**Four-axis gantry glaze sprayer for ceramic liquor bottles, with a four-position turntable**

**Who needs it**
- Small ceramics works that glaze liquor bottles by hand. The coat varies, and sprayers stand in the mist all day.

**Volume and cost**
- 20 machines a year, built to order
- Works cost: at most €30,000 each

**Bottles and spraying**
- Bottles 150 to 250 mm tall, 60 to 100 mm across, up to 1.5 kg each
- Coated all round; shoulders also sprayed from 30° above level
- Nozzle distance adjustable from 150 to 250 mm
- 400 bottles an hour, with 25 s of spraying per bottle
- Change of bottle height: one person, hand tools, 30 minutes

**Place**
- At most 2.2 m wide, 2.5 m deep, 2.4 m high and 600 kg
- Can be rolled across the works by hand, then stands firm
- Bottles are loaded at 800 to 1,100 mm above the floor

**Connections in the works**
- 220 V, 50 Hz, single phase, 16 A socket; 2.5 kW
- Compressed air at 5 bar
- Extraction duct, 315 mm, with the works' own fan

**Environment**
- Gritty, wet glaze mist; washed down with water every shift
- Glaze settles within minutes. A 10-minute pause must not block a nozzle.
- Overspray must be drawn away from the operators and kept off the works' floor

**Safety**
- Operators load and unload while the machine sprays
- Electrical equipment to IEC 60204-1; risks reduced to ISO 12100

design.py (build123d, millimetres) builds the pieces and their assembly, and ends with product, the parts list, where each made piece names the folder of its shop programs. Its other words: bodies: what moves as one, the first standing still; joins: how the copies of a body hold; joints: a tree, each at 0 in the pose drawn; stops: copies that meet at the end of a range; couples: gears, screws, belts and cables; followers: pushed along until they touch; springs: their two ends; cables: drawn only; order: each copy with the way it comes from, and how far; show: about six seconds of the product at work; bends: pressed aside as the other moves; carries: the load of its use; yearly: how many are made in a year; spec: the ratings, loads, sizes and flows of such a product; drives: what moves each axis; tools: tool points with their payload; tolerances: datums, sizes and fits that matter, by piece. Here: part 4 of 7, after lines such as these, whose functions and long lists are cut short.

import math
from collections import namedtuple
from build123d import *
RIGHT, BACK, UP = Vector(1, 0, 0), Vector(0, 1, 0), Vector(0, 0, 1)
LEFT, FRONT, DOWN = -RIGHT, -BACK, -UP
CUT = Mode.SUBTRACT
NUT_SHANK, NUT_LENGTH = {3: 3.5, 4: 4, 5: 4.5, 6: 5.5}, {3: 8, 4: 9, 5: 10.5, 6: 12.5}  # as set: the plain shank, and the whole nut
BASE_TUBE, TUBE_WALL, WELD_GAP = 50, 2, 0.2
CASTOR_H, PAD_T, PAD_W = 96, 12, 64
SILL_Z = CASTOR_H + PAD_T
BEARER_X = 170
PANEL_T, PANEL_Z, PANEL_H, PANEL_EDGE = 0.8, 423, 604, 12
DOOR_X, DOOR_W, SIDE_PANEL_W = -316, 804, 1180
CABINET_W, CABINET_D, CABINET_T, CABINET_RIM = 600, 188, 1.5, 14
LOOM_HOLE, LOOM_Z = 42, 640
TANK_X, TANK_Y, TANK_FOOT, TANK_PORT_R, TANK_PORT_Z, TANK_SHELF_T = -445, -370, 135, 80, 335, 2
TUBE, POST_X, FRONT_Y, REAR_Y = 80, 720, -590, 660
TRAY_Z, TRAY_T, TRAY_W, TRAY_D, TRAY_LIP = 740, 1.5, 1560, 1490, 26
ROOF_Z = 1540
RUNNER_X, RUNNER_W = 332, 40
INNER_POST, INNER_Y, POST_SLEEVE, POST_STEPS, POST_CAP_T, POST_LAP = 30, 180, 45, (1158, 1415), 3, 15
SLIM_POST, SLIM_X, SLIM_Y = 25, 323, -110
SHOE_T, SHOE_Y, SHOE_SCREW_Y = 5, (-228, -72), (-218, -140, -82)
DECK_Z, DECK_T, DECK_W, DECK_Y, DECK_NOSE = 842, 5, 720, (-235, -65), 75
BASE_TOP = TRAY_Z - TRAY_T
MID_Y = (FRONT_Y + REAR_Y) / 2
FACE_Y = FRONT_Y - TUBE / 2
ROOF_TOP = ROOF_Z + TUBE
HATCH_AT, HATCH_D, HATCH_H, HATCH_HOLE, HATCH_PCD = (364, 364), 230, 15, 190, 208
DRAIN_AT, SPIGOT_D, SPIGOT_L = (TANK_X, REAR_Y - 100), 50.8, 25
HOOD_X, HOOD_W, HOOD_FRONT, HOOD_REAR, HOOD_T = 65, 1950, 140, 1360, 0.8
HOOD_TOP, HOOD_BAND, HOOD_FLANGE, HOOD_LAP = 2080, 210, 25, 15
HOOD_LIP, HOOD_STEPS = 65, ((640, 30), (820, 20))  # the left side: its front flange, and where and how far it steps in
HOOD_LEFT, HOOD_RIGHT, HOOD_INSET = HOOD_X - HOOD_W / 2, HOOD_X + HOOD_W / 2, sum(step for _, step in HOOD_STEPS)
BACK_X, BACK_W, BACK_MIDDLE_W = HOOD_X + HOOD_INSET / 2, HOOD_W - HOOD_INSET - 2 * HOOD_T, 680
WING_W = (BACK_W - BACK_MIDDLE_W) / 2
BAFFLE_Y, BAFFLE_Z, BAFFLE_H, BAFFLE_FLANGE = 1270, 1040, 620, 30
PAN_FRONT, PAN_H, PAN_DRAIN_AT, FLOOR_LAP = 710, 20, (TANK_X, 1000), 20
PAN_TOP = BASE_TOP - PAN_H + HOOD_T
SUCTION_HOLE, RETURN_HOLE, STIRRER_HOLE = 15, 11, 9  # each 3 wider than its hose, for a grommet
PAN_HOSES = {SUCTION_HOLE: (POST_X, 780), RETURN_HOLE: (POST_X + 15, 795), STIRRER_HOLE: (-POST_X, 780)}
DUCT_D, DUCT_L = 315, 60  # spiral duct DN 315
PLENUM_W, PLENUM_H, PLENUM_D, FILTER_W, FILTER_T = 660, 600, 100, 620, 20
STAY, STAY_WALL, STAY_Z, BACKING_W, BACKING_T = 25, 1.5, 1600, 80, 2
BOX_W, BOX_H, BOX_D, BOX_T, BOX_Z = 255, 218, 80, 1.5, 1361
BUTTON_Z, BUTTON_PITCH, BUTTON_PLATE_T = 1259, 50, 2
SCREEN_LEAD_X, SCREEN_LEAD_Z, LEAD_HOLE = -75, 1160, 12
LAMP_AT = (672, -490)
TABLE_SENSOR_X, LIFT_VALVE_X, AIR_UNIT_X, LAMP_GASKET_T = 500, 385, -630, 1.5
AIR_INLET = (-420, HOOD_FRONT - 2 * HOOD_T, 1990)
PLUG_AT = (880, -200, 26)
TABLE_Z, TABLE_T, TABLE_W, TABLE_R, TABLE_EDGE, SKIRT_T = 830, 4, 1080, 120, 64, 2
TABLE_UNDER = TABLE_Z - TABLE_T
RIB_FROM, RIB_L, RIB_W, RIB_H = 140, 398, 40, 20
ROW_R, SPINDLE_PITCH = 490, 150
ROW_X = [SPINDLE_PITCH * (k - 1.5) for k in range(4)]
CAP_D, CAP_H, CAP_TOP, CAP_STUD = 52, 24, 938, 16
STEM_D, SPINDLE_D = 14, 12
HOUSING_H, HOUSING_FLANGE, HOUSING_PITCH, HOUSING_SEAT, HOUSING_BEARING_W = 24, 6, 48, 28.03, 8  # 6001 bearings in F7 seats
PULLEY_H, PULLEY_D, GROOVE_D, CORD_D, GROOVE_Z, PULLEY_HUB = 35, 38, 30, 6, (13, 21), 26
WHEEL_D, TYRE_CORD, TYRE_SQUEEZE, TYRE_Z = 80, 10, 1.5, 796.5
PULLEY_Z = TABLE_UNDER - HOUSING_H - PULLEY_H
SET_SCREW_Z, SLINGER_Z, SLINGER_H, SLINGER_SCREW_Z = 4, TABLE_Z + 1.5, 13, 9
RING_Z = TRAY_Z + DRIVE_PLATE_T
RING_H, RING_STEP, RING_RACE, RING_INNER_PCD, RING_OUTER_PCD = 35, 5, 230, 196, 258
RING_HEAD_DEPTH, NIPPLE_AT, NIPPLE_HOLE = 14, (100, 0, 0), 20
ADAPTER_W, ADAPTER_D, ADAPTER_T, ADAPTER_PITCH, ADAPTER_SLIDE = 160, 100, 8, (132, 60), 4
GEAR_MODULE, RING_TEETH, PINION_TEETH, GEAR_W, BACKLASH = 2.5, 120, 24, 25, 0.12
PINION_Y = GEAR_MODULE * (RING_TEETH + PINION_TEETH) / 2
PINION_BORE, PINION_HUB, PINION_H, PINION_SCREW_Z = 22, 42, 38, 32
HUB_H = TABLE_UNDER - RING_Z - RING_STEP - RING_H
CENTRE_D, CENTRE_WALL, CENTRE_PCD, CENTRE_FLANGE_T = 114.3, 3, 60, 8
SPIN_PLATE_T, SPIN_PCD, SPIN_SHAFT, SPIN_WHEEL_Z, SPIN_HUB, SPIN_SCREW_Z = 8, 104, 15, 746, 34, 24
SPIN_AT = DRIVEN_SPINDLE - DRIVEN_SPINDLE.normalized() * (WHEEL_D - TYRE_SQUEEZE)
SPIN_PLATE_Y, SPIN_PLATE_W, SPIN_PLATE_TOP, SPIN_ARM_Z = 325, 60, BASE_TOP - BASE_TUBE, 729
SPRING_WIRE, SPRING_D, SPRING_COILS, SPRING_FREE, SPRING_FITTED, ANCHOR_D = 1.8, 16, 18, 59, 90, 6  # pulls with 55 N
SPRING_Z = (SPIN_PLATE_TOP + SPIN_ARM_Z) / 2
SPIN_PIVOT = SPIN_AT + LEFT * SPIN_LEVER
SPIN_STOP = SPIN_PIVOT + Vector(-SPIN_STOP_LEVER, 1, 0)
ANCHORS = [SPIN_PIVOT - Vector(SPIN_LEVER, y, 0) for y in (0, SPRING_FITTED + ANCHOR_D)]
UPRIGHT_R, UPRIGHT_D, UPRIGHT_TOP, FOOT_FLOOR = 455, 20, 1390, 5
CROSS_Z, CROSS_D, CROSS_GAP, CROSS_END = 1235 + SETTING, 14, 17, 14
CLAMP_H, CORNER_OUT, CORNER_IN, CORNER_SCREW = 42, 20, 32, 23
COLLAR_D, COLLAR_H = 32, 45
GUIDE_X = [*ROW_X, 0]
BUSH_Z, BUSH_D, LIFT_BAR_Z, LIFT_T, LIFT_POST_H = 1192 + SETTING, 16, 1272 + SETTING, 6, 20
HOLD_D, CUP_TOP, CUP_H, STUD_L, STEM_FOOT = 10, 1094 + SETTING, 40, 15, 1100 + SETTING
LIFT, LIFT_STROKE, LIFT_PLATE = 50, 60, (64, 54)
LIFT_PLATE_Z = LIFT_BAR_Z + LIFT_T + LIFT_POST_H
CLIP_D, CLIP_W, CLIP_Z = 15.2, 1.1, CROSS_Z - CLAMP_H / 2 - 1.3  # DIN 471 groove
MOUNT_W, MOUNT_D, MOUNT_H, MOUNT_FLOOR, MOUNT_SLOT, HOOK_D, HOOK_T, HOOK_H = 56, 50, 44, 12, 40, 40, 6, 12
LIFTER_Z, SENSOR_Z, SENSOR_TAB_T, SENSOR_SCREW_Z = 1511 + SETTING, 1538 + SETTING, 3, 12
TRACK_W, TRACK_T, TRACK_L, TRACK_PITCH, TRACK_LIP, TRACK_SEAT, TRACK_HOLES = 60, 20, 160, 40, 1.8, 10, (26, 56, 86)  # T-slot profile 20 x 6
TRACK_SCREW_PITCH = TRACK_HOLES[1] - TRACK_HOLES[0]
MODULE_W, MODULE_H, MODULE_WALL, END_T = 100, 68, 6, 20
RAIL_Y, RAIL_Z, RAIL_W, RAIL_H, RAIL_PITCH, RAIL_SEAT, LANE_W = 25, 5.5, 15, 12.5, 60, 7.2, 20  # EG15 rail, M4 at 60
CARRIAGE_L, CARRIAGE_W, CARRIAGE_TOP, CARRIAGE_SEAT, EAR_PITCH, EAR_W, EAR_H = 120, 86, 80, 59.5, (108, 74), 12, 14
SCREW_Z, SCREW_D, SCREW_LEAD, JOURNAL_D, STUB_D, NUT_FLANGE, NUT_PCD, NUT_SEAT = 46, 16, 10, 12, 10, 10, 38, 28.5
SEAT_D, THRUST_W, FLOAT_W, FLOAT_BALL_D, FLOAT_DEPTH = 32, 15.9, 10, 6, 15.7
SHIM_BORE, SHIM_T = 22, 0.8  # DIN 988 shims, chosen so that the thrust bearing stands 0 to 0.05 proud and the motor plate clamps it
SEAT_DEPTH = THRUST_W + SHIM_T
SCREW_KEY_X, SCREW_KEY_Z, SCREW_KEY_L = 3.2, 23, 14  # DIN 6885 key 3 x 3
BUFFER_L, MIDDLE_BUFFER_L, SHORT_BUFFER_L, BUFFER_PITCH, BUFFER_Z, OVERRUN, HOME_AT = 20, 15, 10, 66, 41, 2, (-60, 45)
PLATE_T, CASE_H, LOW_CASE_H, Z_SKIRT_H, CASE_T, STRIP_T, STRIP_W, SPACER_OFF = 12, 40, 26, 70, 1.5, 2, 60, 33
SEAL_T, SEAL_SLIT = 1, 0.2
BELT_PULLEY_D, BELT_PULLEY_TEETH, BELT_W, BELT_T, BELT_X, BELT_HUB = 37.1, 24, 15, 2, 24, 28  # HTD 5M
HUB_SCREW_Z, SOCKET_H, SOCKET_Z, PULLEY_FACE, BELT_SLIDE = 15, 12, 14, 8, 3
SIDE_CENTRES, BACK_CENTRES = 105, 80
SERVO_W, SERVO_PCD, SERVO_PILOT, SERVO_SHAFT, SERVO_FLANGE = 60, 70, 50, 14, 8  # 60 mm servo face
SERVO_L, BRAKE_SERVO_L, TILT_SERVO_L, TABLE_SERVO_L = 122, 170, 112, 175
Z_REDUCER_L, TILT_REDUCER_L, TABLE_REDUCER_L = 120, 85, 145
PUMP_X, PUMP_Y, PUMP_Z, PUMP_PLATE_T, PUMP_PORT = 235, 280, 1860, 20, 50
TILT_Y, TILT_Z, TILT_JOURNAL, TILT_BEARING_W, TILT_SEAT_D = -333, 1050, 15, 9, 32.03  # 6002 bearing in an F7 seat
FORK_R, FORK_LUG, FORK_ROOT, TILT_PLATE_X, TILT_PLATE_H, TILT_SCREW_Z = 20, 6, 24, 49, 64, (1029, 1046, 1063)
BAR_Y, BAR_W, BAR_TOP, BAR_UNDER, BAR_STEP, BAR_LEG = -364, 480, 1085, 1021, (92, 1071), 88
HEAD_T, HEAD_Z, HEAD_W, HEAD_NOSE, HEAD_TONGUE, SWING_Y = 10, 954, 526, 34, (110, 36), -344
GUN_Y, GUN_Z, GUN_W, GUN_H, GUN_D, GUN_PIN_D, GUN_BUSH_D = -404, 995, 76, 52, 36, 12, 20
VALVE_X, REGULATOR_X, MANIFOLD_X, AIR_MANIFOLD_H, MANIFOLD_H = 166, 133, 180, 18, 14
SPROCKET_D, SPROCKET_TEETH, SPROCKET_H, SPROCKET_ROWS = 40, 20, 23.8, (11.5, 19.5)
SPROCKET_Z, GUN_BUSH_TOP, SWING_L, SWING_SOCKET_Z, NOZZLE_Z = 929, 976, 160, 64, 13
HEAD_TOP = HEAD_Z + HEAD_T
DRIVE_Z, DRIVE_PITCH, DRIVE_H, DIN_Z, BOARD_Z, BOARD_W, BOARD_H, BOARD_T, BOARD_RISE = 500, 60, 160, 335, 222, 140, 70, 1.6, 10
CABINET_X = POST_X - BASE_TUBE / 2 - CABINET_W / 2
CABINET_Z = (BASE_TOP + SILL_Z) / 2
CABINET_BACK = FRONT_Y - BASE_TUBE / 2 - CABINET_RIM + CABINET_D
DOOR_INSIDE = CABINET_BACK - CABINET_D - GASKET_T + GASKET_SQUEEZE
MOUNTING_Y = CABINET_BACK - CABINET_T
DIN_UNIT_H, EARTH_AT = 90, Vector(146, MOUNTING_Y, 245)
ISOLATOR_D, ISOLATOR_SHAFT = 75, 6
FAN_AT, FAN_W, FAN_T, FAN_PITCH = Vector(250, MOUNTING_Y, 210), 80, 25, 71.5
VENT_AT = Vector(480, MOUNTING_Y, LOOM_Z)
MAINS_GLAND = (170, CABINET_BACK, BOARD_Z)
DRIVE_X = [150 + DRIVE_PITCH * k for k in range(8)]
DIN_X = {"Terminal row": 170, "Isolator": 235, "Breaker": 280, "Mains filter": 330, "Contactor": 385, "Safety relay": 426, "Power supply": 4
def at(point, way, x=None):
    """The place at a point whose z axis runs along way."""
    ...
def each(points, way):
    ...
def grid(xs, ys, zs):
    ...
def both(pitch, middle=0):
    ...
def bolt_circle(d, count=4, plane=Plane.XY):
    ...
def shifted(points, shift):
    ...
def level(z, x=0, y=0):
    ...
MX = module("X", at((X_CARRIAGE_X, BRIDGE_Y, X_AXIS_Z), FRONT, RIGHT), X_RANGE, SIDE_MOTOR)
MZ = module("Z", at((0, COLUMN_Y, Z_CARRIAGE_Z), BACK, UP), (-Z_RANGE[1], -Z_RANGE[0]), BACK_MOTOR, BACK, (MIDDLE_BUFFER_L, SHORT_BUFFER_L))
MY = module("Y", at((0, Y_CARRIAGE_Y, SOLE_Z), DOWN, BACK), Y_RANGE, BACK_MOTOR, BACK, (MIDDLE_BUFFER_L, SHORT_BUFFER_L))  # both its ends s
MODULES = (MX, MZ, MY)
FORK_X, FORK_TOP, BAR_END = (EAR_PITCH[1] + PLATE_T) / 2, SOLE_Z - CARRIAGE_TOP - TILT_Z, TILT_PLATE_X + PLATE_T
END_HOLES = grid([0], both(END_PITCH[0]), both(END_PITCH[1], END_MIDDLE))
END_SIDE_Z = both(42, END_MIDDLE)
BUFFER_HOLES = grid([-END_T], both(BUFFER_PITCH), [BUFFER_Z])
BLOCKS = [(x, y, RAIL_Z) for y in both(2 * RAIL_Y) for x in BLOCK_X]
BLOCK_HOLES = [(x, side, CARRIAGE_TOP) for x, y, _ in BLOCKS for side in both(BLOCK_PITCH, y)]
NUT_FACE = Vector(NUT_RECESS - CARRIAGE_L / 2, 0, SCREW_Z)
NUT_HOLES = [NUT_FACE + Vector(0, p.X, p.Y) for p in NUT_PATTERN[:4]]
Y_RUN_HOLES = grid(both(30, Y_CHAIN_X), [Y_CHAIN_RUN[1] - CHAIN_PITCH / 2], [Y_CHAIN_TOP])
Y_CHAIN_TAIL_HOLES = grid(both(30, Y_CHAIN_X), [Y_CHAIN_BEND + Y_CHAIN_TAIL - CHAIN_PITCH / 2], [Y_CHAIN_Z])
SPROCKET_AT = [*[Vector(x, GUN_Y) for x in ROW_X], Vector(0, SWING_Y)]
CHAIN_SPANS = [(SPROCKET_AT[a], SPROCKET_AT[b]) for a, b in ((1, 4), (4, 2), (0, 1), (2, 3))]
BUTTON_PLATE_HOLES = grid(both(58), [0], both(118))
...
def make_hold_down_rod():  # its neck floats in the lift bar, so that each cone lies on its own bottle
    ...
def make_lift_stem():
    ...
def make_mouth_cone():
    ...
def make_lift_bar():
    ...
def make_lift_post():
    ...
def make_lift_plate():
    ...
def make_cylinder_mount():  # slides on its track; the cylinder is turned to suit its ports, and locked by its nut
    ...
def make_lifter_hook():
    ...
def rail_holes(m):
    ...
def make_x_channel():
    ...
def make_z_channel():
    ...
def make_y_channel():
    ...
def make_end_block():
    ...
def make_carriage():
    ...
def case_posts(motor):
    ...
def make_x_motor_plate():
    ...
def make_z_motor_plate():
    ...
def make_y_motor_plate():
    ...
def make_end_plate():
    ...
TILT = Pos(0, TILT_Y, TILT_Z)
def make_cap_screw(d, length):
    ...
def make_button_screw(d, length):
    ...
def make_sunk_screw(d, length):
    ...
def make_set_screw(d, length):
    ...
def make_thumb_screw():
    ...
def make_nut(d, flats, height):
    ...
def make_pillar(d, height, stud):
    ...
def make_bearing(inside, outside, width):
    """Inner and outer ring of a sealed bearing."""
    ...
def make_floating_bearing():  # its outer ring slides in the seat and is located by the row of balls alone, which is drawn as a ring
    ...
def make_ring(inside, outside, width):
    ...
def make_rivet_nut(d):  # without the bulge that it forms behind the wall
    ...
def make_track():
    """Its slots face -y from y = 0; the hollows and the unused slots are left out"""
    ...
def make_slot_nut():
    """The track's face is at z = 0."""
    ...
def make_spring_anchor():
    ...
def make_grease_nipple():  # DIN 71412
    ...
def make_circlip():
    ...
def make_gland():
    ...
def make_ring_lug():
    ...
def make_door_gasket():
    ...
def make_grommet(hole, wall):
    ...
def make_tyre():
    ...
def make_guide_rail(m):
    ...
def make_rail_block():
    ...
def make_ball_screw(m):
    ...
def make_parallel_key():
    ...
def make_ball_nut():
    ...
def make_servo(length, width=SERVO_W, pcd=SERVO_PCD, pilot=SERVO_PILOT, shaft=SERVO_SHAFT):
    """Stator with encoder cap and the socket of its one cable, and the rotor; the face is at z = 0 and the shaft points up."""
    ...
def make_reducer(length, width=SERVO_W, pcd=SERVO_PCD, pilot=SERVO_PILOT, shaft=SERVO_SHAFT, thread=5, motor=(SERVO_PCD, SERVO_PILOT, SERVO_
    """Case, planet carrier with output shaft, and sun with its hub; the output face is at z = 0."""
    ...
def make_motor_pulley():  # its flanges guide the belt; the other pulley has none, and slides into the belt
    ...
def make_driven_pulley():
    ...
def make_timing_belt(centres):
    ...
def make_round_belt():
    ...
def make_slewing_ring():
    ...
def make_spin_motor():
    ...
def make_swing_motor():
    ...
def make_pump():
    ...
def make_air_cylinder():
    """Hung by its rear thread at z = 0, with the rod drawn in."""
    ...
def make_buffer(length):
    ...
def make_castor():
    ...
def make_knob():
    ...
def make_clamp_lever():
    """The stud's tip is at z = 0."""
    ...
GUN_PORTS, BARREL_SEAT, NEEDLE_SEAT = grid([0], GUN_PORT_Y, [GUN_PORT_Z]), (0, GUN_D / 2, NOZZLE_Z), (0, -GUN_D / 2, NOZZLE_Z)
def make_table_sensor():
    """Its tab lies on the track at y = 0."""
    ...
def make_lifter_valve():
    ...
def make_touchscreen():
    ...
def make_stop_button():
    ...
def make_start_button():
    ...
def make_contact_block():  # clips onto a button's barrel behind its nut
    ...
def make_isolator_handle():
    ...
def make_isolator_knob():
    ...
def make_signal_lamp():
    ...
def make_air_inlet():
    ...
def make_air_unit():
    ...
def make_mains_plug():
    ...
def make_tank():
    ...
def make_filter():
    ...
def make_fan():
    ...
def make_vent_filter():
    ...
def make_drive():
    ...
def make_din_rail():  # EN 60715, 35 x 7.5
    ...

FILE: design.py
def make_din_unit(width, depth):
    with BuildPart() as unit:
        block(both(width), both(DIN_UNIT_H), (4, depth - 14))
        block(both(width), both(45), (depth - 14, depth))
        block(both(width), both(35), (6.5, 7.5), CUT)
        block(both(width), both(34), (4, 6.5), CUT)
    return unit.part


def make_isolator():
    with BuildPart() as isolator:
        add(make_din_unit(45, ISOLATOR_D))
        bore(9, [(0, 0, ISOLATOR_D)], DOWN, 2)
        bore(14.1, [(0, 0, ISOLATOR_D - 1.9)], DOWN, 20.2)
    return isolator.part


def make_isolator_shaft():
    with BuildPart() as shaft:
        boss(14, [(0, 0, ISOLATOR_D - 2)], DOWN, 20)
        block(both(ISOLATOR_SHAFT), both(ISOLATOR_SHAFT), (ISOLATOR_D - 2, MOUNTING_Y - DOOR_INSIDE))
    return shaft.part


# ---------------------------------------------------------------- where the units stand

def within(frames, places):
    return [frame * place for frame in frames for place in places]


def copies(piece, places):
    return [place * piece for place in places]


def side_screw(radius, z):
    """The place of a set screw that comes in along +x, with its top at that radius."""
    return [at((-radius, 0, z), LEFT)]


def home_place(m):
    return m.drive * at((HOME_AT[0], m.home.Y * MODULE_W / 2, HOME_AT[1]), m.home)


BASE_RAIL_Z = (SILL_Z + BASE_TUBE / 2, BASE_TOP - BASE_TUBE / 2)
BEAM_Z = ROOF_Z + TUBE / 2
DOOR_Y = FRONT_Y - BASE_TUBE / 2
SIDES = [Rot(0, 0, 0), Rot(0, 0, 180)]
CASTORS = grid(both(2 * POST_X), (FRONT_Y, REAR_Y, SILL_Y[1]), [CASTOR_H])
INNER_POSTS, POST_SHOES = [[Pos(x, y) for x in both(2 * RUNNER_X)] for y in (-INNER_Y, 0)]
HOOD_MID_Y = (HOOD_FRONT + HOOD_REAR) / 2
PLENUM = at((BACK_X, HOOD_REAR + HOOD_T + PLENUM_D, BAFFLE_Z), FRONT, RIGHT)
SCREEN = at((POST_X + (TUBE + BOX_W) / 2, FACE_Y, BOX_Z), BACK, RIGHT)
BUTTONS = [at((POST_X, FACE_Y - BUTTON_PLATE_T, z), FRONT, RIGHT) for z in both(BUTTON_PITCH, BUTTON_Z)]
TANK = Pos(TANK_X, TANK_Y, SILL_Z + BASE_TUBE + TANK_SHELF_T)
TABLE_GEAR = Pos(0, PINION_Y, TRAY_Z - ADAPTER_T)
TABLE_MOTOR = TABLE_GEAR * Pos(0, 0, -TABLE_REDUCER_L)
PINION = at((0, PINION_Y, RING_Z + RING_STEP + GEAR_W), DOWN, RIGHT)
SPIN_PLATE_Z = SPIN_PLATE_TOP - SPIN_PLATE_T
SPIN_ARM, SPIN_MOTOR = Pos(SPIN_PIVOT + UP * SPIN_ARM_Z) * SIDES[1], Pos(SPIN_AT + UP * SPIN_ARM_Z)
SPRING_ENDS = [anchor + way * (ANCHOR_D / 2) + UP * SPRING_Z for anchor, way in zip(ANCHORS, (FRONT, BACK))]
HOUSINGS = [*within(SPINDLES, [Pos(0, 0, TABLE_UNDER)]), SPIN_ARM]  # the spin arm swings on a seventeenth
SPIN_WHEEL = Pos(SPIN_AT + UP * SPIN_WHEEL_Z)
GUIDES = within(ROWS, [Pos(x, -ROW_R, 0) for x in GUIDE_X])
HOLD_DOWNS = [row * Pos(0, -ROW_R, LIFT * (k % 2)) for k, row in enumerate(ROWS)]
HOLD_RODS = within(HOLD_DOWNS, [Pos(x, 0, CUP_TOP) for x in ROW_X])
LIFTERS = [Pos(x, 0, LIFTER_Z) for x in (UPRIGHT_R, -UPRIGHT_R)]
LIFTER_BEAM_Y, SENSOR_Y = MOUNT_D / 2 + TRACK_T + RUNNER_W / 2, RUNNER_W / 2 + TRACK_T - INNER_Y
SENSOR = Pos(TABLE_SENSOR_X, SENSOR_Y, SENSOR_Z) * SIDES[1]
TRACK_FACES = [*[Pos(x, MOUNT_D / 2, BEAM_Z) for x in (UPRIGHT_R, -UPRIGHT_R)], Pos(TABLE_SENSOR_X, SENSOR_Y, BEAM_Z) * SIDES[1]]
TRACK_NUTS = [within([face], each(grid([0], [TRACK_T], both(TRACK_SCREW_PITCH)), BACK)) for face in TRACK_FACES]
SLOT_NUTS = within(LIFTERS, [at((x, MOUNT_D / 2, MOUNT_FLOOR / 2), BACK, RIGHT) for x in both(TRACK_PITCH)]) + [SENSOR * at((x, 0, SENSOR_SCREW_Z), BACK, RIGHT) for x in both(TRACK_PITCH)]
HOOKS = [Pos(x, 0, LIFT_PLATE_Z + LIFT) for x in (UPRIGHT_R, -UPRIGHT_R)]
CARRIAGES = [m.carriage for m in MODULES]
DRIVE_ENDS = [m.drive for m in MODULES]
ON_SEAL = Pos(0, 0, SEAL_T)
IDLE_ENDS = [m.idle * Rot(0, 0, 180) for m in MODULES]
ENDS = [end for pair in zip(DRIVE_ENDS, IDLE_ENDS) for end in pair]
SCREWS = within(DRIVE_ENDS, [at((0, 0, SCREW_Z), RIGHT, BACK)])
SCREW_PULLEYS = within(SCREWS, [Pos(0, 0, BELT_X)])

FLOATS = [screw * Pos(0, 0, FLOAT_DEPTH - FLOAT_W - m.length) for screw, m in zip(SCREWS, MODULES)]
X_MOTOR = MX.drive * at((0, *MX.motor), RIGHT, BACK)
Z_GEAR = MZ.drive * at((0, *MZ.motor), RIGHT, BACK)
Z_MOTOR = Z_GEAR * Pos(0, 0, -Z_REDUCER_L)
Y_MOTOR = MY.drive * at((0, *MY.motor), RIGHT, DOWN)
TILT_GEAR = TILT * at(LEFT * BAR_END, RIGHT, UP)
TILT_SERVO = TILT_GEAR * Pos(0, 0, -TILT_REDUCER_L)
TILT_BEARING = TILT * at(RIGHT * TILT_PLATE_X, RIGHT)
FORKS = [TILT * Pos(x, 0) for x in both(EAR_PITCH[1])]
PUMP_MOTOR = at((PUMP_X, PUMP_Y, PUMP_Z), RIGHT, BACK)
PUMP = PUMP_MOTOR * Pos(0, 0, PUMP_PLATE_T)
SERVOS = [X_MOTOR, Z_MOTOR, Y_MOTOR, TILT_SERVO, PUMP_MOTOR]
MOTOR_PULLEYS = within([X_MOTOR, Z_GEAR, Y_MOTOR], [at((0, 0, BELT_X), DOWN, RIGHT)])
GUNS = [Pos(x, GUN_Y, 0) for x in ROW_X]
BARRELS = within(GUNS, [Pos(0, 0, GUN_Z) * at(BARREL_SEAT, BACK, RIGHT)])
SWING = Pos(0, SWING_Y, HEAD_TOP)
SPROCKETS = [Pos(point + UP * SPROCKET_Z) * Rot(0, 0, 90) for point in SPROCKET_AT]
ROLLER_CHAINS = [at(a + UP * (SPROCKET_Z + SPROCKET_ROWS[row]), UP, b - a) for (a, b), row in zip(CHAIN_SPANS, (0, 1, 1, 0))]
VALVES, REGULATORS = [[Pos(x, GUN_Y, HEAD_TOP) for x in both(2 * middle)] for middle in (VALVE_X, REGULATOR_X)]
MANIFOLD_Y, AIR_MANIFOLD_Z, MANIFOLD_Z = BAR_Y - HEAD_T / 2, BAR_TOP + AIR_MANIFOLD_H / 2, BAR_TOP + AIR_MANIFOLD_H + MANIFOLD_H / 2
AIR_MANIFOLDS, MANIFOLDS = [[Pos(-MANIFOLD_X, MANIFOLD_Y, z) * Rot(0, 180, 0), Pos(MANIFOLD_X, MANIFOLD_Y, z)] for z in (AIR_MANIFOLD_Z, MANIFOLD_Z)]
CASE_POSTS = [within([m.drive], each(case_posts(m.motor), RIGHT)) for m in MODULES]
EARTHS = [at(EARTH_AT, FRONT, RIGHT), at(DOOR_EARTH_AT, BACK, LEFT)]
HANDLE = at(HANDLE_AT, FRONT, RIGHT)
ON_RAIL = {name: at((x, MOUNTING_Y, DIN_Z), FRONT, RIGHT) for name, x in DIN_X.items()}

# Rivet nuts, by thread: the copy that each sits in, and its place
NUT_SEATS = {
    3: [("Cabinet-1", each(BOARD_POSTS, BACK)), ("Screen lid-1", [SCREEN * at((x, side.Y * (BOX_H / 2 - BOX_T), BOX_D - LID_Z), -side) for side in (FRONT, BACK) for x in LID_X])],
    4: [*[(f"Front rail-{k + 1}", each(grid(DOOR_SCREW_X, [DOOR_Y], [z]), BACK)) for k, z in enumerate(BASE_RAIL_Z)],
        *[(f"Side rail-{2 * n + k + 1}", within([Pos(0, MID_Y) * side], each(grid([POST_X + BASE_TUBE / 2], PANEL_SCREW_Y, [z]), LEFT))) for n, side in enumerate(SIDES) for k, z in enumerate(BASE_RAIL_Z)],
        ("Cabinet-1", each(DRIVE_HOLES + DIN_HOLES, BACK)), ("Control post-1", each(shifted(BUTTON_PLATE_HOLES, (POST_X, FACE_Y, BUTTON_Z)), BACK)),
        ("Sensor beam-1", each(grid(VALVE_SCREW_X, [-INNER_Y], [ROOF_Z]), UP)), ("Bay beam-1", each(grid(both(60, AIR_UNIT_X), [-INNER_Y], [ROOF_TOP]), DOWN)),
        ("Chain shelf-1", each(Y_CHAIN_TAIL_HOLES, DOWN)), ("Tray-1", each(shifted(HATCH_HOLES, UP * BASE_TOP), UP)), ("Chain bracket-1", each(Y_RUN_HOLES, UP))],
    5: [("Tank shelf-1", within([TANK], each(bolt_circle(2 * TANK_FOOT), DOWN))),
        *[(f"Runner-{k + 1}", each(grid([x], SHOE_SCREW_Y, [ROOF_Z]), UP)) for k, x in enumerate((RUNNER_X, -RUNNER_X))],
        *zip(("Lifter beam-1", "Lifter beam-2", "Sensor beam-1"), TRACK_NUTS)],
    6: [*[(f"Drive bearer-{k + 1}", each(shifted(DRIVE_PLATE_HOLES[2 * k:2 * k + 2], UP * BASE_TOP), DOWN) + each(shifted(SPIN_PLATE_HOLES[2 * k:2 * k + 2], UP * SPIN_PLATE_TOP), UP)) for k in range(2)],
        ("Cabinet-1", each(DOOR_POSTS, BACK))],
}
RIVET_NUTS = {d: [place for _, places in seats for place in places] for d, seats in NUT_SEATS.items()}

if __name__ == "__main__":
    m4x12, m5x10, m5x16, m6x16 = make_cap_screw(4, 12), make_cap_screw(5, 10), make_cap_screw(5, 16), make_cap_screw(6, 16)
    button_m3x6, button_m4x8, sunk_m5x20, set_m4x6, set_m6x10 = make_button_screw(3, 6), make_button_screw(4, 8), make_sunk_screw(5, 20), make_set_screw(4, 6), make_set_screw(6, 10)
    button_m4x12, m5x20, m6x20, m6x25, m8x20 = make_button_screw(4, 12), make_cap_screw(5, 20), make_cap_screw(6, 20), make_cap_screw(6, 25), make_cap_screw(8, 20)
    cone_inner, cone_outer = make_bearing(6, 19, 6)
    spindle_inner, spindle_outer = make_bearing(12, 28, 8)
    thrust_inner, thrust_outer = make_bearing(JOURNAL_D, SEAT_D, THRUST_W)
    float_inner, float_outer = make_floating_bearing()
    tilt_inner, tilt_outer = make_bearing(TILT_JOURNAL, SEAT_D, TILT_BEARING_W)
    slewing_inner, slewing_outer = make_slewing_ring()
    stator, rotor = make_servo(SERVO_L)
    z_stator, z_rotor = make_servo(BRAKE_SERVO_L)
    tilt_stator, tilt_rotor = make_servo(TILT_SERVO_L)
    table_stator, table_rotor = make_servo(TABLE_SERVO_L, 80, 90, 70, 19)
    z_case, z_carrier, z_sun = make_reducer(Z_REDUCER_L)
    tilt_case, tilt_carrier, tilt_sun = make_reducer(TILT_REDUCER_L)
    table_case, table_carrier, table_sun = make_reducer(TABLE_REDUCER_L, 90, 100, 80, PINION_BORE, 6, (90, 70, 19))
    spin_case, spin_shaft = make_spin_motor()
    swing_case, swing_shaft = make_swing_motor()
    pump_case, pump_rotor = make_pump()
    barrel, piston = make_air_cylinder()
    screen_case, display = make_touchscreen()

    assembly = Compound(children=[
        *copies(make_leg(), [Pos(-POST_X, FRONT_Y), Pos(-POST_X, REAR_Y), Pos(POST_X, REAR_Y)]),  # Leg
        Pos(POST_X, FRONT_Y) * make_loom_leg(),  # Loom leg-1
        *copies(make_front_rail(), [Pos(0, FRONT_Y, z) for z in BASE_RAIL_Z]),  # Front rail
        *copies(make_rear_rail(), [Pos(0, REAR_Y, z) for z in BASE_RAIL_Z]),  # Rear rail
        *copies(make_side_rail(), [Pos(0, MID_Y) * side * Pos(POST_X, 0, z) for side in SIDES for z in BASE_RAIL_Z]),  # Side rail
        Pos(-BEARER_X, MID_Y, BASE_RAIL_Z[0]) * make_bearer(),  # Bearer-1
        *copies(make_drive_bearer(), [Pos(x, 0, BASE_RAIL_Z[1]) for x in both(2 * BEARER_X)]),  # Drive bearer
        Pos(0, SILL_Y[0], BASE_RAIL_Z[0]) * make_hood_sill(),  # Hood sill-1
        Pos(0, SILL_Y[1], BASE_RAIL_Z[0]) * make_rear_hood_sill(),  # Rear hood sill-1
        *copies(make_sill_link(), [Pos(x, sum(SILL_Y) / 2, BASE_RAIL_Z[0]) for x in both(2 * POST_X)]),  # Sill link
        *copies(make_castor_pad(), each(CASTORS, UP)),  # Castor pad
        *copies(make_castor(), each(CASTORS, UP)),  # Levelling castor
        TANK * Pos(0, 0, -TANK_SHELF_T) * make_tank_shelf(),  # Tank shelf-1
        TANK * make_tank(),  # Glaze tank-1
        *copies(m5x10, within([TANK], each(bolt_circle(2 * TANK_FOOT), UP))),  # Tank screw
        Pos(DOOR_X, DOOR_Y, PANEL_Z) * make_door(),  # Door-1
        *copies(make_side_panel(), [Pos(0, MID_Y) * side * Pos(POST_X + BASE_TUBE / 2, 0, PANEL_Z) for side in SIDES]),  # Side panel
        *copies(make_thumb_screw(), each(grid(DOOR_SCREW_X, [DOOR_Y - PANEL_T], BASE_RAIL_Z), FRONT)),  # Thumb screw
        *copies(make_rivet_nut(3), RIVET_NUTS[3]),  # M3 rivet nut
        *copies(make_rivet_nut(4), RIVET_NUTS[4]),  # M4 rivet nut
        *copies(make_rivet_nut(5), RIVET_NUTS[5]),  # M5 rivet nut
        *copies(make_rivet_nut(6), RIVET_NUTS[6]),  # M6 rivet nut
        *copies(button_m4x12, within([Pos(0, MID_Y) * side for side in SIDES], each(grid([POST_X + BASE_TUBE / 2 + PANEL_T], PANEL_SCREW_Y, BASE_RAIL_Z), RIGHT))),  # Panel screw

        at((CABINET_X, CABINET_BACK, CABINET_Z), FRONT, RIGHT) * make_cabinet(),  # Cabinet-1
        *copies(make_drive(), [at((x, MOUNTING_Y, DRIVE_Z), FRONT, RIGHT) for x in DRIVE_X[1:]]),  # Servo drive
        at((DRIVE_X[0], MOUNTING_Y, DRIVE_Z), FRONT, RIGHT) * make_drive(),  # Spin inverter-1
        *copies(button_m4x12, each(shifted(DRIVE_HOLES, FRONT * 2) + shifted(DIN_HOLES, FRONT), FRONT)),  # Cabinet screw
        at((CABINET_X, MOUNTING_Y, DIN_Z), FRONT, RIGHT) * make_din_rail(),  # Top hat rail-1
        ON_RAIL["Terminal row"] * make_din_unit(74, 50),  # Terminal row-1
        ON_RAIL["Isolator"] * make_isolator(),  # Isolator-1
        ON_RAIL["Isolator"] * make_isolator_shaft(),  # Isolator shaft-1
        ON_RAIL["Breaker"] * make_din_unit(36, 75),  # Breaker-1
        ON_RAIL["Mains filter"] * make_din_unit(54, 80),  # Mains filter-1
        ON_RAIL["Contactor"] * make_din_unit(45, 90),  # Contactor-1
        ON_RAIL["Safety relay"] * make_din_unit(23, 115),  # Safety relay-1
        ON_RAIL["Power supply"] * make_din_unit(40, 120),  # Power supply-1
        ON_RAIL["Motion controller"] * make_din_unit(140, 85),  # Motion controller-1
        *copies(make_pillar(3, BOARD_RISE, NUT_LENGTH[3]), each(BOARD_POSTS, FRONT)),  # Board pillar
        at((CABINET_X, MOUNTING_Y - BOARD_RISE, BOARD_Z), FRONT, RIGHT) * make_valve_board(),  # Valve board-1
        *copies(button_m3x6, each(shifted(BOARD_POSTS, FRONT * (BOARD_RISE + BOARD_T)), FRONT)),  # Board screw
        *copies(make_ring(4.3, 8, 0.5), EARTHS),  # Earth lock washer
        *copies(make_ring_lug(), within(EARTHS, [Pos(0, 0, 0.5)])),  # Earth lug
        *copies(button_m4x8, within(EARTHS, [Pos(0, 0, 1.3)])),  # Earth screw
        *copies(make_nut(4, 7, 3.2), within(EARTHS, [at((0, 0, -CABINET_T), DOWN)])),  # Earth nut
        *copies(make_gland(), each([MAINS_GLAND, *GLANDS], BACK)),  # Mains gland
        *copies(make_nut(16, 22, 5), each(shifted([MAINS_GLAND, *GLANDS], FRONT * CABINET_T), FRONT)),  # Gland nut
        at(FAN_AT, FRONT, RIGHT) * make_fan(),  # Cabinet fan-1
        *copies(make_cap_screw(4, 35), each(shifted(FAN_HOLES, FRONT * FAN_T), FRONT)),  # Fan screw
        *copies(make_vent_filter(), [at(middle + BACK * CABINET_T, BACK, RIGHT) for middle in (FAN_AT, VENT_AT)]),  # Vent filter
        *copies(button_m4x8, each(VENT_HOLES, FRONT)),  # Vent screw
        *copies(make_pillar(6, MOUNTING_Y - DOOR_INSIDE, 12), each(DOOR_POSTS, FRONT)),  # Door pillar
        CABINET_DOOR * make_cabinet_door(),  # Cabinet door-1
        CABINET_DOOR * Pos(0, 0, CABINET_T) * make_door_gasket(),  # Door gasket-1
        *copies(make_cap_screw(6, 10), each(CABINET_DOOR_HOLES, FRONT)),  # Door screw
        HANDLE * make_isolator_handle(),  # Isolator handle-1
        HANDLE * make_isolator_knob(),  # Isolator knob-1
        at((POST_X + TUBE / 2, FRONT_Y, SCREEN_LEAD_Z), RIGHT) * make_grommet(LEAD_HOLE, TUBE_WALL),  # Grommet-1
        SCREEN * at((SCREEN_LEAD_X, BOX_H / 2, BOX_D / 2), BACK) * make_grommet(LEAD_HOLE, BOX_T),  # Screen grommet-1
        at((POST_X - BASE_TUBE / 2 - CABINET_T, FRONT_Y, LOOM_Z), LEFT) * make_grommet(LOOM_HOLE, CABINET_T + TUBE_WALL),  # Loom grommet-1
        Pos(POST_X, FRONT_Y, ROOF_TOP) * make_grommet(LOOM_HOLE, TUBE_WALL),  # Roof grommet-1
        Pos(*PAN_HOSES[SUCTION_HOLE], PAN_TOP) * make_grommet(SUCTION_HOLE, HOOD_T),  # Suction grommet-1
        Pos(*PAN_HOSES[RETURN_HOLE], PAN_TOP) * make_grommet(RETURN_HOLE, HOOD_T),  # Return grommet-1
        Pos(*PAN_HOSES[STIRRER_HOLE], PAN_TOP) * make_grommet(STIRRER_HOLE, HOOD_T),  # Stirrer grommet-1

        Pos(0, 0, BASE_TOP) * make_tray(),  # Tray-1
        *copies(make_post(), [Pos(-POST_X, FRONT_Y) * SIDES[1], Pos(-POST_X, REAR_Y) * SIDES[1], Pos(POST_X, REAR_Y)]),  # Post
        Pos(POST_X, FRONT_Y) * make_control_post(),  # Control post-1
        Pos(0, FRONT_Y, BEAM_Z) * make_front_beam(),  # Front beam-1
        Pos(0, REAR_Y, BEAM_Z) * make_rear_beam(),  # Rear beam-1
        *copies(make_side_beam(), [Pos(x, MID_Y, BEAM_Z) for x in (POST_X, -POST_X)]),  # Side beam
        *copies(make_runner(), [Pos(x, 0, BEAM_Z) for x in (RUNNER_X, -RUNNER_X)]),  # Runner
        Pos(0, -INNER_Y, BEAM_Z) * make_cross_beam(),  # Cross beam-1
        Pos(0, -INNER_Y, BEAM_Z) * make_sensor_beam(),  # Sensor beam-1
        Pos(0, -INNER_Y, BEAM_Z) * SIDES[1] * make_bay_beam(),  # Bay beam-1
        *copies(make_lifter_beam(), [Pos(0, LIFTER_BEAM_Y, BEAM_Z) * Rot(0, turn, 0) for turn in (0, 180)]),  # Lifter beam
        BRIDGE * make_bridge(),  # Bridge-1
        *copies(make_bridge_rib(), [BRIDGE * Pos(x, 0) for x in both(2 * RUNNER_X)]),  # Bridge rib
        *copies(make_tray_collar(), [Pos(SPIN_AT + UP * BASE_TOP), Pos(*DRAIN_AT, BASE_TOP - SPIGOT_L), Pos(*PAN_DRAIN_AT, BASE_TOP - PAN_H - SPIGOT_L)]),  # Tray collar
        Pos(0, STAY_Y, SILL_Z - STAY / 2) * make_hood_foot(),  # Hood foot-1
        *copies(make_hood_post(), [Pos(x, STAY_Y) for x in STAY_X]),  # Hood post
        Pos(0, STAY_Y, STAY_Z) * make_left_hood_tie(),  # Left hood tie-1
        Pos(0, STAY_Y, STAY_Z) * make_right_hood_tie(),  # Right hood tie-1
        Pos(0, HOOD_FRONT - HOOD_T + STAY / 2, HOOD_TOP - HOOD_BAND + STAY / 2) * make_hood_lintel(),  # Hood lintel-1
        Pos(Vector(AIR_INLET) + BACK * HOOD_T) * make_inlet_backing(),  # Inlet backing-1
        *copies(make_hood_rafter(), [Pos(HOOD_X + k * HOOD_W / 4, 0, HOOD_TOP + STAY / 2) for k in (-1, 0, 1)]),  # Hood rafter
        at((HOOD_RIGHT, HOOD_MID_Y, HOOD_MID_Z), LEFT, UP) * make_hood_side(),  # Hood side-1
        at((HOOD_LEFT, sum(LEFT_SPANS[0]) / 2, HOOD_MID_Z), RIGHT, DOWN) * make_left_hood_side(),  # Left hood side-1
        at((HOOD_LEFT + HOOD_STEPS[0][1] + HOOD_T, sum(LEFT_SPANS[1]) / 2, HOOD_MID_Z), LEFT, UP) * make_middle_hood_step(),  # Middle hood step-1
        at((HOOD_LEFT + HOOD_INSET + HOOD_T, sum(LEFT_SPANS[2]) / 2, HOOD_MID_Z), LEFT, UP) * make_rear_hood_step(),  # Rear hood step-1
        at((BACK_X, HOOD_REAR + HOOD_T, HOOD_MID_Z), FRONT, RIGHT) * make_hood_back(),  # Hood back-1
        at((BACK_X - (BACK_W - WING_W) / 2, HOOD_REAR, HOOD_MID_Z), FRONT, RIGHT) * make_left_hood_back(),  # Left hood back-1
        at((BACK_X + (BACK_W - WING_W) / 2, HOOD_REAR, HOOD_MID_Z), FRONT, RIGHT) * make_right_hood_back(),  # Right hood back-1
        at((HOOD_X, HOOD_MID_Y - HOOD_T, HOOD_TOP), DOWN, LEFT) * make_hood_roof(),  # Hood roof-1
        at((BACK_X + BACK_W / 4, BAFFLE_Y, BAFFLE_Z), BACK, RIGHT) * make_baffle(),  # Baffle-1
        at((BACK_X - BACK_W / 4, BAFFLE_Y, BAFFLE_Z), BACK, RIGHT) * make_left_baffle(),  # Left baffle-1
        PLENUM * make_plenum(),  # Plenum-1
        PLENUM * Pos(0, 0, -DUCT_L) * make_duct_collar(),  # Duct collar-1
        PLENUM * Pos(0, 0, PLENUM_D - FILTER_T - 0.5) * make_filter(),  # Exhaust filter-1
        HOOD_PAN * make_hood_pan(),  # Hood pan-1
        Pos(-FLOOR_IN - LEFT_FLOOR_W / 2, FLOOR_Y, BASE_TOP - HOOD_T) * make_left_hood_floor(),  # Left hood floor-1
        Pos(FLOOR_IN + RIGHT_FLOOR_W / 2, FLOOR_Y, BASE_TOP - HOOD_T) * make_right_hood_floor(),  # Right hood floor-1

        SCREEN * make_screen_box(),  # Screen box-1
        SCREEN * at((0, 0, BOX_D), DOWN, RIGHT) * make_screen_lid(),  # Screen lid-1
        SCREEN * screen_case,  # Touchscreen-1
        SCREEN * display,  # Display-1
        *copies(button_m3x6, within([SCREEN], each(shifted(SCREEN_HOLES, UP * BOX_T), UP))),  # Screen screw
        *copies(make_button_screw(3, 10), [SCREEN * at((x, side.Y * BOX_H / 2, BOX_D - LID_Z), side) for side in (FRONT, BACK) for x in LID_X]),  # Lid screw
        Pos(POST_X, FACE_Y, BUTTON_Z) * make_button_plate(),  # Button plate-1
        BUTTONS[1] * make_stop_button(),  # Stop button-1
        BUTTONS[0] * make_start_button(),  # Start button-1
        BUTTONS[1] * make_contact_block(),  # Stop contacts-1
        BUTTONS[0] * make_contact_block(),  # Start contacts-1
        Pos(*LAMP_AT, TRAY_Z) * make_ring(22.5, 36, LAMP_GASKET_T),  # Lamp gasket-1
        Pos(*LAMP_AT, TRAY_Z + 0.8 * LAMP_GASKET_T) * make_signal_lamp(),  # Signal lamp-1
        *copies(make_nut(22, 26, 6), [*within(BUTTONS, [Pos(0, 0, -BUTTON_PLATE_T - 6)]), Pos(*LAMP_AT, BASE_TOP - 6), at(AIR_INLET, FRONT) * Pos(0, 0, -HOOD_T - BACKING_T - 6), HANDLE * Pos(0, 0, -CABINET_T - 6)]),  # Panel nut
        at(AIR_INLET, FRONT) * make_air_inlet(),  # Air inlet-1
        Pos(AIR_UNIT_X, -INNER_Y, ROOF_TOP) * make_air_unit(),  # Air service unit-1
        *copies(button_m4x12, each(grid(both(60, AIR_UNIT_X), [-INNER_Y], [ROOF_TOP + 2]), UP)),  # Air unit screw
        at(PLUG_AT, RIGHT) * make_mains_plug(),  # Mains plug-1
        *copies(button_m4x12, each(shifted(BUTTON_PLATE_HOLES, (POST_X, FACE_Y - BUTTON_PLATE_T, BUTTON_Z)), FRONT)),  # Button plate screw

        Pos(0, 0, TRAY_Z) * make_drive_plate(),  # Drive plate-1
        *copies(m6x25, each(shifted(DRIVE_PLATE_HOLES, UP * RING_Z), UP)),  # Drive plate screw
        Pos(0, 0, TRAY_Z) * make_splash_collar(),  # Splash collar-1
        Pos(*HATCH_AT, TRAY_Z) * make_hatch_collar(),  # Hatch collar-1
        Pos(*HATCH_AT, BASE_TOP - TRAY_T) * make_hatch_lid(),  # Hatch lid-1
        *copies(button_m4x12, each(shifted(HATCH_HOLES, UP * (BASE_TOP - TRAY_T)), DOWN)),  # Hatch screw
        Pos(0, 0, RING_Z) * slewing_inner,  # Slewing inner ring-1
        Pos(0, 0, RING_Z) * slewing_outer,  # Slewing gear ring-1
        *copies(make_cap_screw(8, 30), each(bolt_circle(RING_INNER_PCD, 8, level(RING_Z + RING_H - RING_HEAD_DEPTH)), UP)),  # Ring screw
        at(Vector(NIPPLE_AT) + UP * RING_Z, DOWN) * make_grease_nipple(),  # Grease nipple-1
        Pos(0, 0, TRAY_Z - ADAPTER_T) * make_reducer_adapter(),  # Reducer adapter-1
        *copies(make_ring(8.4, 16, 1.6), each(shifted(ADAPTER_HOLES, UP * (TRAY_Z - ADAPTER_T)), DOWN)),  # Adapter washer
        *copies(m8x20, each(shifted(ADAPTER_HOLES, UP * (TRAY_Z - ADAPTER_T - 1.6)), DOWN)),  # Adapter screw
        TABLE_GEAR * table_case,  # Table reducer-1
        TABLE_GEAR * table_carrier,  # Table planet carrier-1
        TABLE_GEAR * table_sun,  # Table sun-1
        TABLE_MOTOR * table_stator,  # Table stator-1
        TABLE_MOTOR * table_rotor,  # Table rotor-1
        *copies(m5x16, within([TABLE_MOTOR], each(bolt_circle(90, 4, level(-SERVO_FLANGE)), DOWN))),  # Table motor screw
        *copies(make_sunk_screw(6, 20), within([TABLE_GEAR], each(bolt_circle(100, 4, level(ADAPTER_T)), UP))),  # Table reducer screw
        PINION * make_pinion(),  # Pinion-1
        *copies(set_m6x10, within([PINION], side_screw(PINION_HUB / 2, PINION_SCREW_Z)) + within([SPIN_WHEEL], side_screw(SPIN_HUB / 2, SPIN_SCREW_Z))),  # Hub set screw
        Pos(0, 0, SPIN_PLATE_Z) * make_spin_plate(),  # Spin plate-1
        *copies(m6x20, each(shifted([*SPIN_PLATE_HOLES, SPIN_STOP], UP * SPIN_PLATE_Z), DOWN)),  # Spin plate screw
        Pos(SPIN_PIVOT + UP * SPIN_PLATE_TOP) * make_spin_pivot(),  # Spin pivot-1
        at(SPIN_PIVOT + UP * SPIN_PLATE_Z, DOWN) * make_cap_screw(8, 16),  # Pivot screw-1
        Pos(SPIN_STOP + UP * SPIN_PLATE_TOP) * make_spin_stop(),  # Spin stop-1
        SPIN_ARM * make_spin_arm(),  # Spin arm-1
        *copies(make_spring_anchor(), [at(ANCHORS[0] + UP * SPIN_ARM_Z, DOWN), at(ANCHORS[1] + UP * SPIN_PLATE_TOP, UP)]),  # Spring anchor
        at(SPRING_ENDS[0], FRONT) * make_spin_spring(),  # Spin spring-1
        SPIN_MOTOR * spin_case,  # Spin motor-1
        SPIN_MOTOR * spin_shaft,  # Spin motor shaft-1
        *copies(m6x16, within([SPIN_MOTOR], each(bolt_circle(SPIN_PCD, 4, level(-10)), DOWN))),  # Spin motor screw
        SPIN_WHEEL * make_spin_wheel(),  # Spin wheel-1
        Pos(SPIN_AT + UP * TYRE_Z) * make_tyre(),  # Spin tyre-1
        Pos(0, 0, RING_Z) * make_centre_flange(),  # Centre flange-1
        Pos(0, 0, RING_Z + CENTRE_FLANGE_T) * make_centre_column(),  # Centre column-1
        *copies(m8x20, each(bolt_circle(CENTRE_PCD, 4, level(TRAY_Z)), DOWN)),  # Centre screw
        Pos(0, 0, DECK_Z) * make_deck(),  # Deck-1
        *copies(make_post_base(), INNER_POSTS),  # Post base
        *copies(make_inner_post(), INNER_POSTS),  # Inner post
        *copies(make_post_sleeve(), INNER_POSTS),  # Post sleeve
        *copies(make_post_cap(), within(INNER_POSTS, [Pos(0, 0, POST_STEPS[0] - POST_CAP_T), Pos(0, 0, POST_STEPS[1])])),  # Post cap
        *copies(make_slim_post(), [Pos(x, SLIM_Y) for x in both(2 * SLIM_X)]),  # Slim post
        *copies(make_post_shoe(), within(POST_SHOES, [Pos(0, 0, DECK_Z + DECK_T), Pos(0, 0, ROOF_Z - SHOE_T)])),  # Post shoe
        *copies(m5x10, within(POST_SHOES, each(grid([0], SHOE_SCREW_Y, [DECK_Z + DECK_T + SHOE_T]), UP))),  # Deck screw
        *copies(m5x16, within(POST_SHOES, each(grid([0], SHOE_SCREW_Y, [ROOF_Z - SHOE_T]), DOWN))),  # Runner screw

        Pos(0, 0, TABLE_UNDER - HUB_H) * make_table_hub(),  # Table hub-1
        Pos(0, 0, TABLE_UNDER) * make_table_top(),  # Table top-1
        *copies(make_cap_screw(8, 55), each(bolt_circle(RING_OUTER_PCD, 8, level(TABLE_Z)), UP)),  # Table screw
        *copies(make_table_skirt(), within(ROWS, [Pos(0, 0, TABLE_Z - TABLE_EDGE)])),  # Table skirt

        *copies(make_table_rib(), [Rot(0, 0, 45 * k) * Pos(RIB_FROM + RIB_L / 2, 0, TABLE_UNDER - RIB_H / 2) for k in range(8)]),  # Table rib
        *copies(make_spindle_upstand(), within(SPINDLES, [Pos(0, 0, TABLE_UNDER)])),  # Spindle upstand
        *copies(make_spindle_housing(), within(HOUSINGS, [Pos(0, 0, -HOUSING_H)])),  # Spindle housing
        *copies(make_cap_screw(4, 10), within(HOUSINGS, each(grid(both(HOUSING_PITCH), [0], [-HOUSING_FLANGE]), DOWN))),  # Housing screw
        *copies(spindle_inner, within(HOUSINGS, [Pos(0, 0, -HOUSING_BEARING_W), Pos(0, 0, -HOUSING_H)])),  # Spindle bearing inner
        *copies(spindle_outer, within(HOUSINGS, [Pos(0, 0, -HOUSING_BEARING_W), Pos(0, 0, -HOUSING_H)])),  # Spindle bearing outer
        *copies(make_bearing_spacer(), within(HOUSINGS, [Pos(0, 0, HOUSING_BEARING_W - HOUSING_H)])),  # Bearing spacer
        *copies(make_spindle(), within(SPINDLES, [Pos(0, 0, TABLE_UNDER)])),  # Spindle
        *copies(make_slinger(), within(SPINDLES, [Pos(0, 0, SLINGER_Z) * Rot(0, 0, -90)])),  # Slinger
        *copies(set_m4x6, within(SPINDLES, [at((0, STEM_D / 2 + 6, SLINGER_Z + SLINGER_SCREW_Z), BACK)])),  # Slinger set screw
        *copies(make_bottle_cap(), within(SPINDLES, [Pos(0, 0, CAP_TOP - CAP_H)])),  # Bottle cap
        *copies(make_spindle_pulley(), [place * Pos(0, 0, PULLEY_Z) * Rot(0, 0, -90) for k, place in enumerate(SPINDLES) if k % 4 != 1]),  # Spindle pulley
        *copies(make_row_wheel(), within(SPINDLES[1::4], [Pos(0, 0, PULLEY_Z) * Rot(0, 0, -90)])),  # Row wheel
        *copies(set_m4x6, within(SPINDLES, [at((0, SPINDLE_D / 2 + 6, PULLEY_Z + SET_SCREW_Z), BACK)])),  # Spindle set screw
        *copies(make_round_belt(), within(ROWS, [Pos(ROW_X[k], -ROW_R, PULLEY_Z + GROOVE_Z[k % 2]) for k in range(3)])),  # Round belt

        *copies(make_upright_foot(), within(CORNERS, [Pos(0, 0, TABLE_Z)])),  # Upright foot
        *copies(make_upright(), within(CORNERS, [Pos(0, 0, TABLE_Z + FOOT_FLOOR)])),  # Upright
        *copies(m8x20, within(CORNERS, [at((0, 0, TABLE_UNDER), DOWN)])),  # Upright screw
        *copies(make_height_collar(), within(CORNERS, [Pos(0, 0, CROSS_Z - CLAMP_H / 2 - COLLAR_H)])),  # Height collar
        *copies(make_set_screw(6, 6), within(CORNERS, side_screw(COLLAR_D / 2, CROSS_Z - (CLAMP_H + COLLAR_H) / 2))),  # Collar set screw
        *copies(make_corner_block(), within(CORNERS, [Pos(0, 0, CROSS_Z)])),  # Corner block
        *copies(make_clamp_lever(), within(CORNERS, [at((UPRIGHT_D / 2, 0, CROSS_Z), RIGHT, UP)])),  # Clamp lever
        *copies(make_cross_rod(), within(ROWS, [Pos(0, -UPRIGHT_R, z) for z in both(CROSS_GAP, CROSS_Z)])),  # Cross rod
        *copies(set_m6x10, within(CORNERS, each(grid([-CORNER_SCREW], [-CROSS_D / 2 - 10], both(CROSS_GAP, CROSS_Z)), FRONT) + each(grid([CROSS_D / 2 + 10], [CORNER_SCREW], both(CROSS_GAP, CROSS_Z)), RIGHT))),  # Rod set screw
        *copies(make_guide_block(), within(GUIDES, [Pos(0, 0, CROSS_Z)])),  # Guide block
        *copies(set_m4x6, within(GUIDES, [at((0, ROW_R - UPRIGHT_R, CROSS_Z + side.Z * ((CROSS_GAP + CROSS_D) / 2 + 6)), side) for side in (UP, DOWN)])),  # Guide set screw
        *copies(make_guide_bush(), within(GUIDES, [Pos(0, 0, BUSH_Z)])),  # Guide bush
        *copies(make_circlip(), within(GUIDES, [Pos(0, 0, CLIP_Z)])),  # Bush circlip
        *copies(make_hold_down_rod(), HOLD_RODS),  # Hold down rod
        *copies(cone_inner, within(HOLD_RODS, [Pos(0, 0, -6)])),  # Cone bearing inner
        *copies(cone_outer, within(HOLD_RODS, [Pos(0, 0, -6)])),  # Cone bearing outer
        *copies(make_mouth_cone(), HOLD_RODS),  # Mouth cone
        *copies(make_knob(), within(HOLD_RODS, [Pos(0, 0, LIFT_BAR_Z + LIFT_T - CUP_TOP)])),  # Red knob
        *copies(make_lift_bar(), within(HOLD_DOWNS, [Pos(0, 0, LIFT_BAR_Z)])),  # Lift bar
        *copies(make_lift_stem(), within(HOLD_DOWNS, [Pos(0, 0, STEM_FOOT)])),  # Lift stem
        *copies(make_lift_post(), within(HOLD_DOWNS, [Pos(0, 0, LIFT_BAR_Z + LIFT_T)])),  # Lift post
        *copies(make_lift_plate(), within(HOLD_DOWNS, [Pos(0, 0, LIFT_PLATE_Z)])),  # Lift plate
        *copies(make_sunk_screw(6, 16), within(HOLD_DOWNS, [Pos(0, 0, LIFT_PLATE_Z + LIFT_T)])),  # Lift plate screw
        *copies(make_track(), [face * Pos(0, 0, -TRACK_HOLES[hole] - TRACK_SCREW_PITCH / 2) for face, hole in zip(TRACK_FACES, (1, 1, 0))]),  # Height track
        *copies(m5x20, within(TRACK_FACES, each(grid([0], [TRACK_T - TRACK_SEAT], both(TRACK_SCREW_PITCH)), FRONT))),  # Track screw
        *copies(make_slot_nut(), SLOT_NUTS),  # Slot nut
        *copies(make_cylinder_mount(), LIFTERS),  # Cylinder mount
        *copies(make_cap_screw(5, 55), within(SLOT_NUTS[:4], [at((0, 0, -MOUNT_D), DOWN)])),  # Mount screw
        *copies(make_nut(22, 27, 8), within(LIFTERS, [Pos(0, 0, MOUNT_FLOOR)])),  # Cylinder nut
        *copies(barrel, LIFTERS),  # Lifter cylinder
        *copies(piston, LIFTERS),  # Lifter piston
        *copies(make_lifter_hook(), HOOKS),  # Lifter hook
        *copies(make_nut(10, 16, 5), within(HOOKS, [Pos(0, 0, -HOOK_H - 5)])),  # Hook lock nut
        SENSOR * make_table_sensor(),  # Table sensor-1
        *copies(make_cap_screw(5, 8), within(SLOT_NUTS[4:], [at((0, 0, -SENSOR_TAB_T), DOWN)])),  # Sensor screw
        Pos(LIFT_VALVE_X, -INNER_Y, ROOF_Z) * make_lifter_valve(),  # Lifter valve-1
        *copies(button_m4x12, each(grid(VALVE_SCREW_X, [-INNER_Y], [ROOF_Z - 2]), DOWN)),  # Valve screw

        MX.idle * make_x_channel(),  # X channel-1
        MZ.idle * make_z_channel(),  # Z channel-1
        MY.idle * make_y_channel(),  # Y channel-1
        *copies(make_guide_rail(MX), [MX.idle * Pos(0, y, RAIL_Z) for y in both(2 * RAIL_Y)]),  # X rail
        *copies(make_guide_rail(MZ), [MZ.idle * Pos(0, y, RAIL_Z) for y in both(2 * RAIL_Y)]),  # Z rail
        *copies(make_guide_rail(MY), [MY.idle * Pos(0, y, RAIL_Z) for y in both(2 * RAIL_Y)]),  # Y rail
        *copies(m4x12, [m.idle * Pos(p) for m in MODULES for p in grid(rail_holes(m), both(2 * RAIL_Y), [RAIL_Z + RAIL_SEAT])]),  # Rail screw
        *copies(make_rail_block(), within(CARRIAGES, [Pos(p) for p in BLOCKS])),  # Rail block
        *copies(make_carriage(), CARRIAGES),  # Carriage
        *copies(make_cap_screw(4, 35), within(CARRIAGES, [Pos(x, y, CARRIAGE_SEAT) for x, y, _ in BLOCK_HOLES])),  # Carriage screw
        SCREWS[0] * make_ball_screw(MX),  # X ball screw-1
        SCREWS[1] * make_ball_screw(MZ),  # Z ball screw-1
        SCREWS[2] * make_ball_screw(MY),  # Y ball screw-1
        *copies(make_ball_nut(), within(CARRIAGES, [at(NUT_FACE, RIGHT, BACK)])),  # Ball nut
        *copies(make_button_screw(5, 20), within(CARRIAGES, each(shifted(NUT_HOLES, LEFT * NUT_FLANGE), LEFT))),  # Flange screw
        *copies(make_end_block(), ENDS),  # End block
        *copies(make_sunk_screw(6, 16), [m.idle * at((x, side.Y * MODULE_W / 2, z), side) for m in MODULES for side in (FRONT, BACK) for x in both(m.length - END_T, m.length / 2) for z in END_SIDE_Z]),  # End block screw
        *copies(make_buffer(BUFFER_L), within(ENDS[:2], each(BUFFER_HOLES, LEFT))),  # Buffer
        *copies(make_buffer(MIDDLE_BUFFER_L), within(IDLE_ENDS[1:], each(BUFFER_HOLES, LEFT))),  # Middle buffer
        *copies(make_buffer(SHORT_BUFFER_L), within(DRIVE_ENDS[1:], each(BUFFER_HOLES, LEFT))),  # Short buffer
        *copies(make_ring(SHIM_BORE, SEAT_D - 0.2, SHIM_T), within(SCREWS, [Pos(0, 0, -SEAT_DEPTH)])),  # Bearing shim
        *copies(thrust_inner, within(SCREWS, [Pos(0, 0, -THRUST_W)])),  # Thrust bearing inner
        *copies(thrust_outer, within(SCREWS, [Pos(0, 0, -THRUST_W)])),  # Thrust bearing outer
        *copies(float_inner, FLOATS),  # Floating bearing inner
        *copies(float_outer, FLOATS),  # Floating bearing outer
        *copies(make_ring(27, SEAT_D - 0.2, FLOAT_DEPTH - FLOAT_W), within(FLOATS, [Pos(0, 0, FLOAT_W - FLOAT_DEPTH)])),  # Bearing wave spring
        *copies(make_nut(12, 19, 8), SCREWS),  # Bearing nut
        *copies(make_parallel_key(), within(SCREWS, [Pos(SCREW_KEY_X, 0, SCREW_KEY_Z)])),  # Parallel key
        MX.drive * make_x_motor_plate(),  # X motor plate-1
        MZ.drive * make_z_motor_plate(),  # Z motor plate-1
        MY.drive * make_y_motor_plate(),  # Y motor plate-1
        IDLE_ENDS[0] * make_end_plate(),  # End plate-1
        *copies(m6x16, within([*DRIVE_ENDS, *IDLE_ENDS[:2]], each(shifted(END_HOLES, RIGHT * (PLATE_T - 6.5)), RIGHT))),  # Plate screw
        *copies(stator, [X_MOTOR, Y_MOTOR, PUMP_MOTOR]),  # Servo stator
        *copies(rotor, [X_MOTOR, Y_MOTOR, PUMP_MOTOR]),  # Servo rotor
        Z_GEAR * z_case,  # Z reducer-1
        Z_GEAR * z_carrier,  # Z planet carrier-1
        Z_GEAR * z_sun,  # Z sun-1
        Z_MOTOR * z_stator,  # Z stator-1
        Z_MOTOR * z_rotor,  # Z rotor-1
        *copies(m5x16, within(SERVOS, each(bolt_circle(SERVO_PCD, 4, level(-SERVO_FLANGE)), DOWN))),  # Motor screw
        *copies(sunk_m5x20, within([Z_GEAR * Pos(0, 0, PLATE_T)], each(bolt_circle(SERVO_PCD), UP))),  # Reducer screw
        *copies(set_m4x6, within([Z_MOTOR, TILT_SERVO], side_screw(12.5, HUB_SCREW_Z)) + within([TABLE_MOTOR], side_screw(15, HUB_SCREW_Z))),  # Sun set screw
        *copies(make_motor_pulley(), MOTOR_PULLEYS),  # Motor pulley
        *copies(make_driven_pulley(), SCREW_PULLEYS),  # Driven pulley
        *copies(set_m4x6, [pulley * side_screw(top, HUB_SCREW_Z)[0] for pulley, top in zip(MOTOR_PULLEYS, (12.5, 13, 12.5))]),  # Motor set screw
        *copies(make_ring(4.3, 15, 1), within(SCREW_PULLEYS, [Pos(0, 0, PULLEY_FACE)])),  # Pulley washer
        *copies(button_m4x8, within(SCREW_PULLEYS, [Pos(0, 0, PULLEY_FACE + 1)])),  # Pulley screw
        SCREW_PULLEYS[0] * make_timing_belt(SIDE_CENTRES),  # X belt-1
        *copies(make_timing_belt(BACK_CENTRES), within(SCREW_PULLEYS[1:], [Rot(0, 0, -90)])),  # Short belt
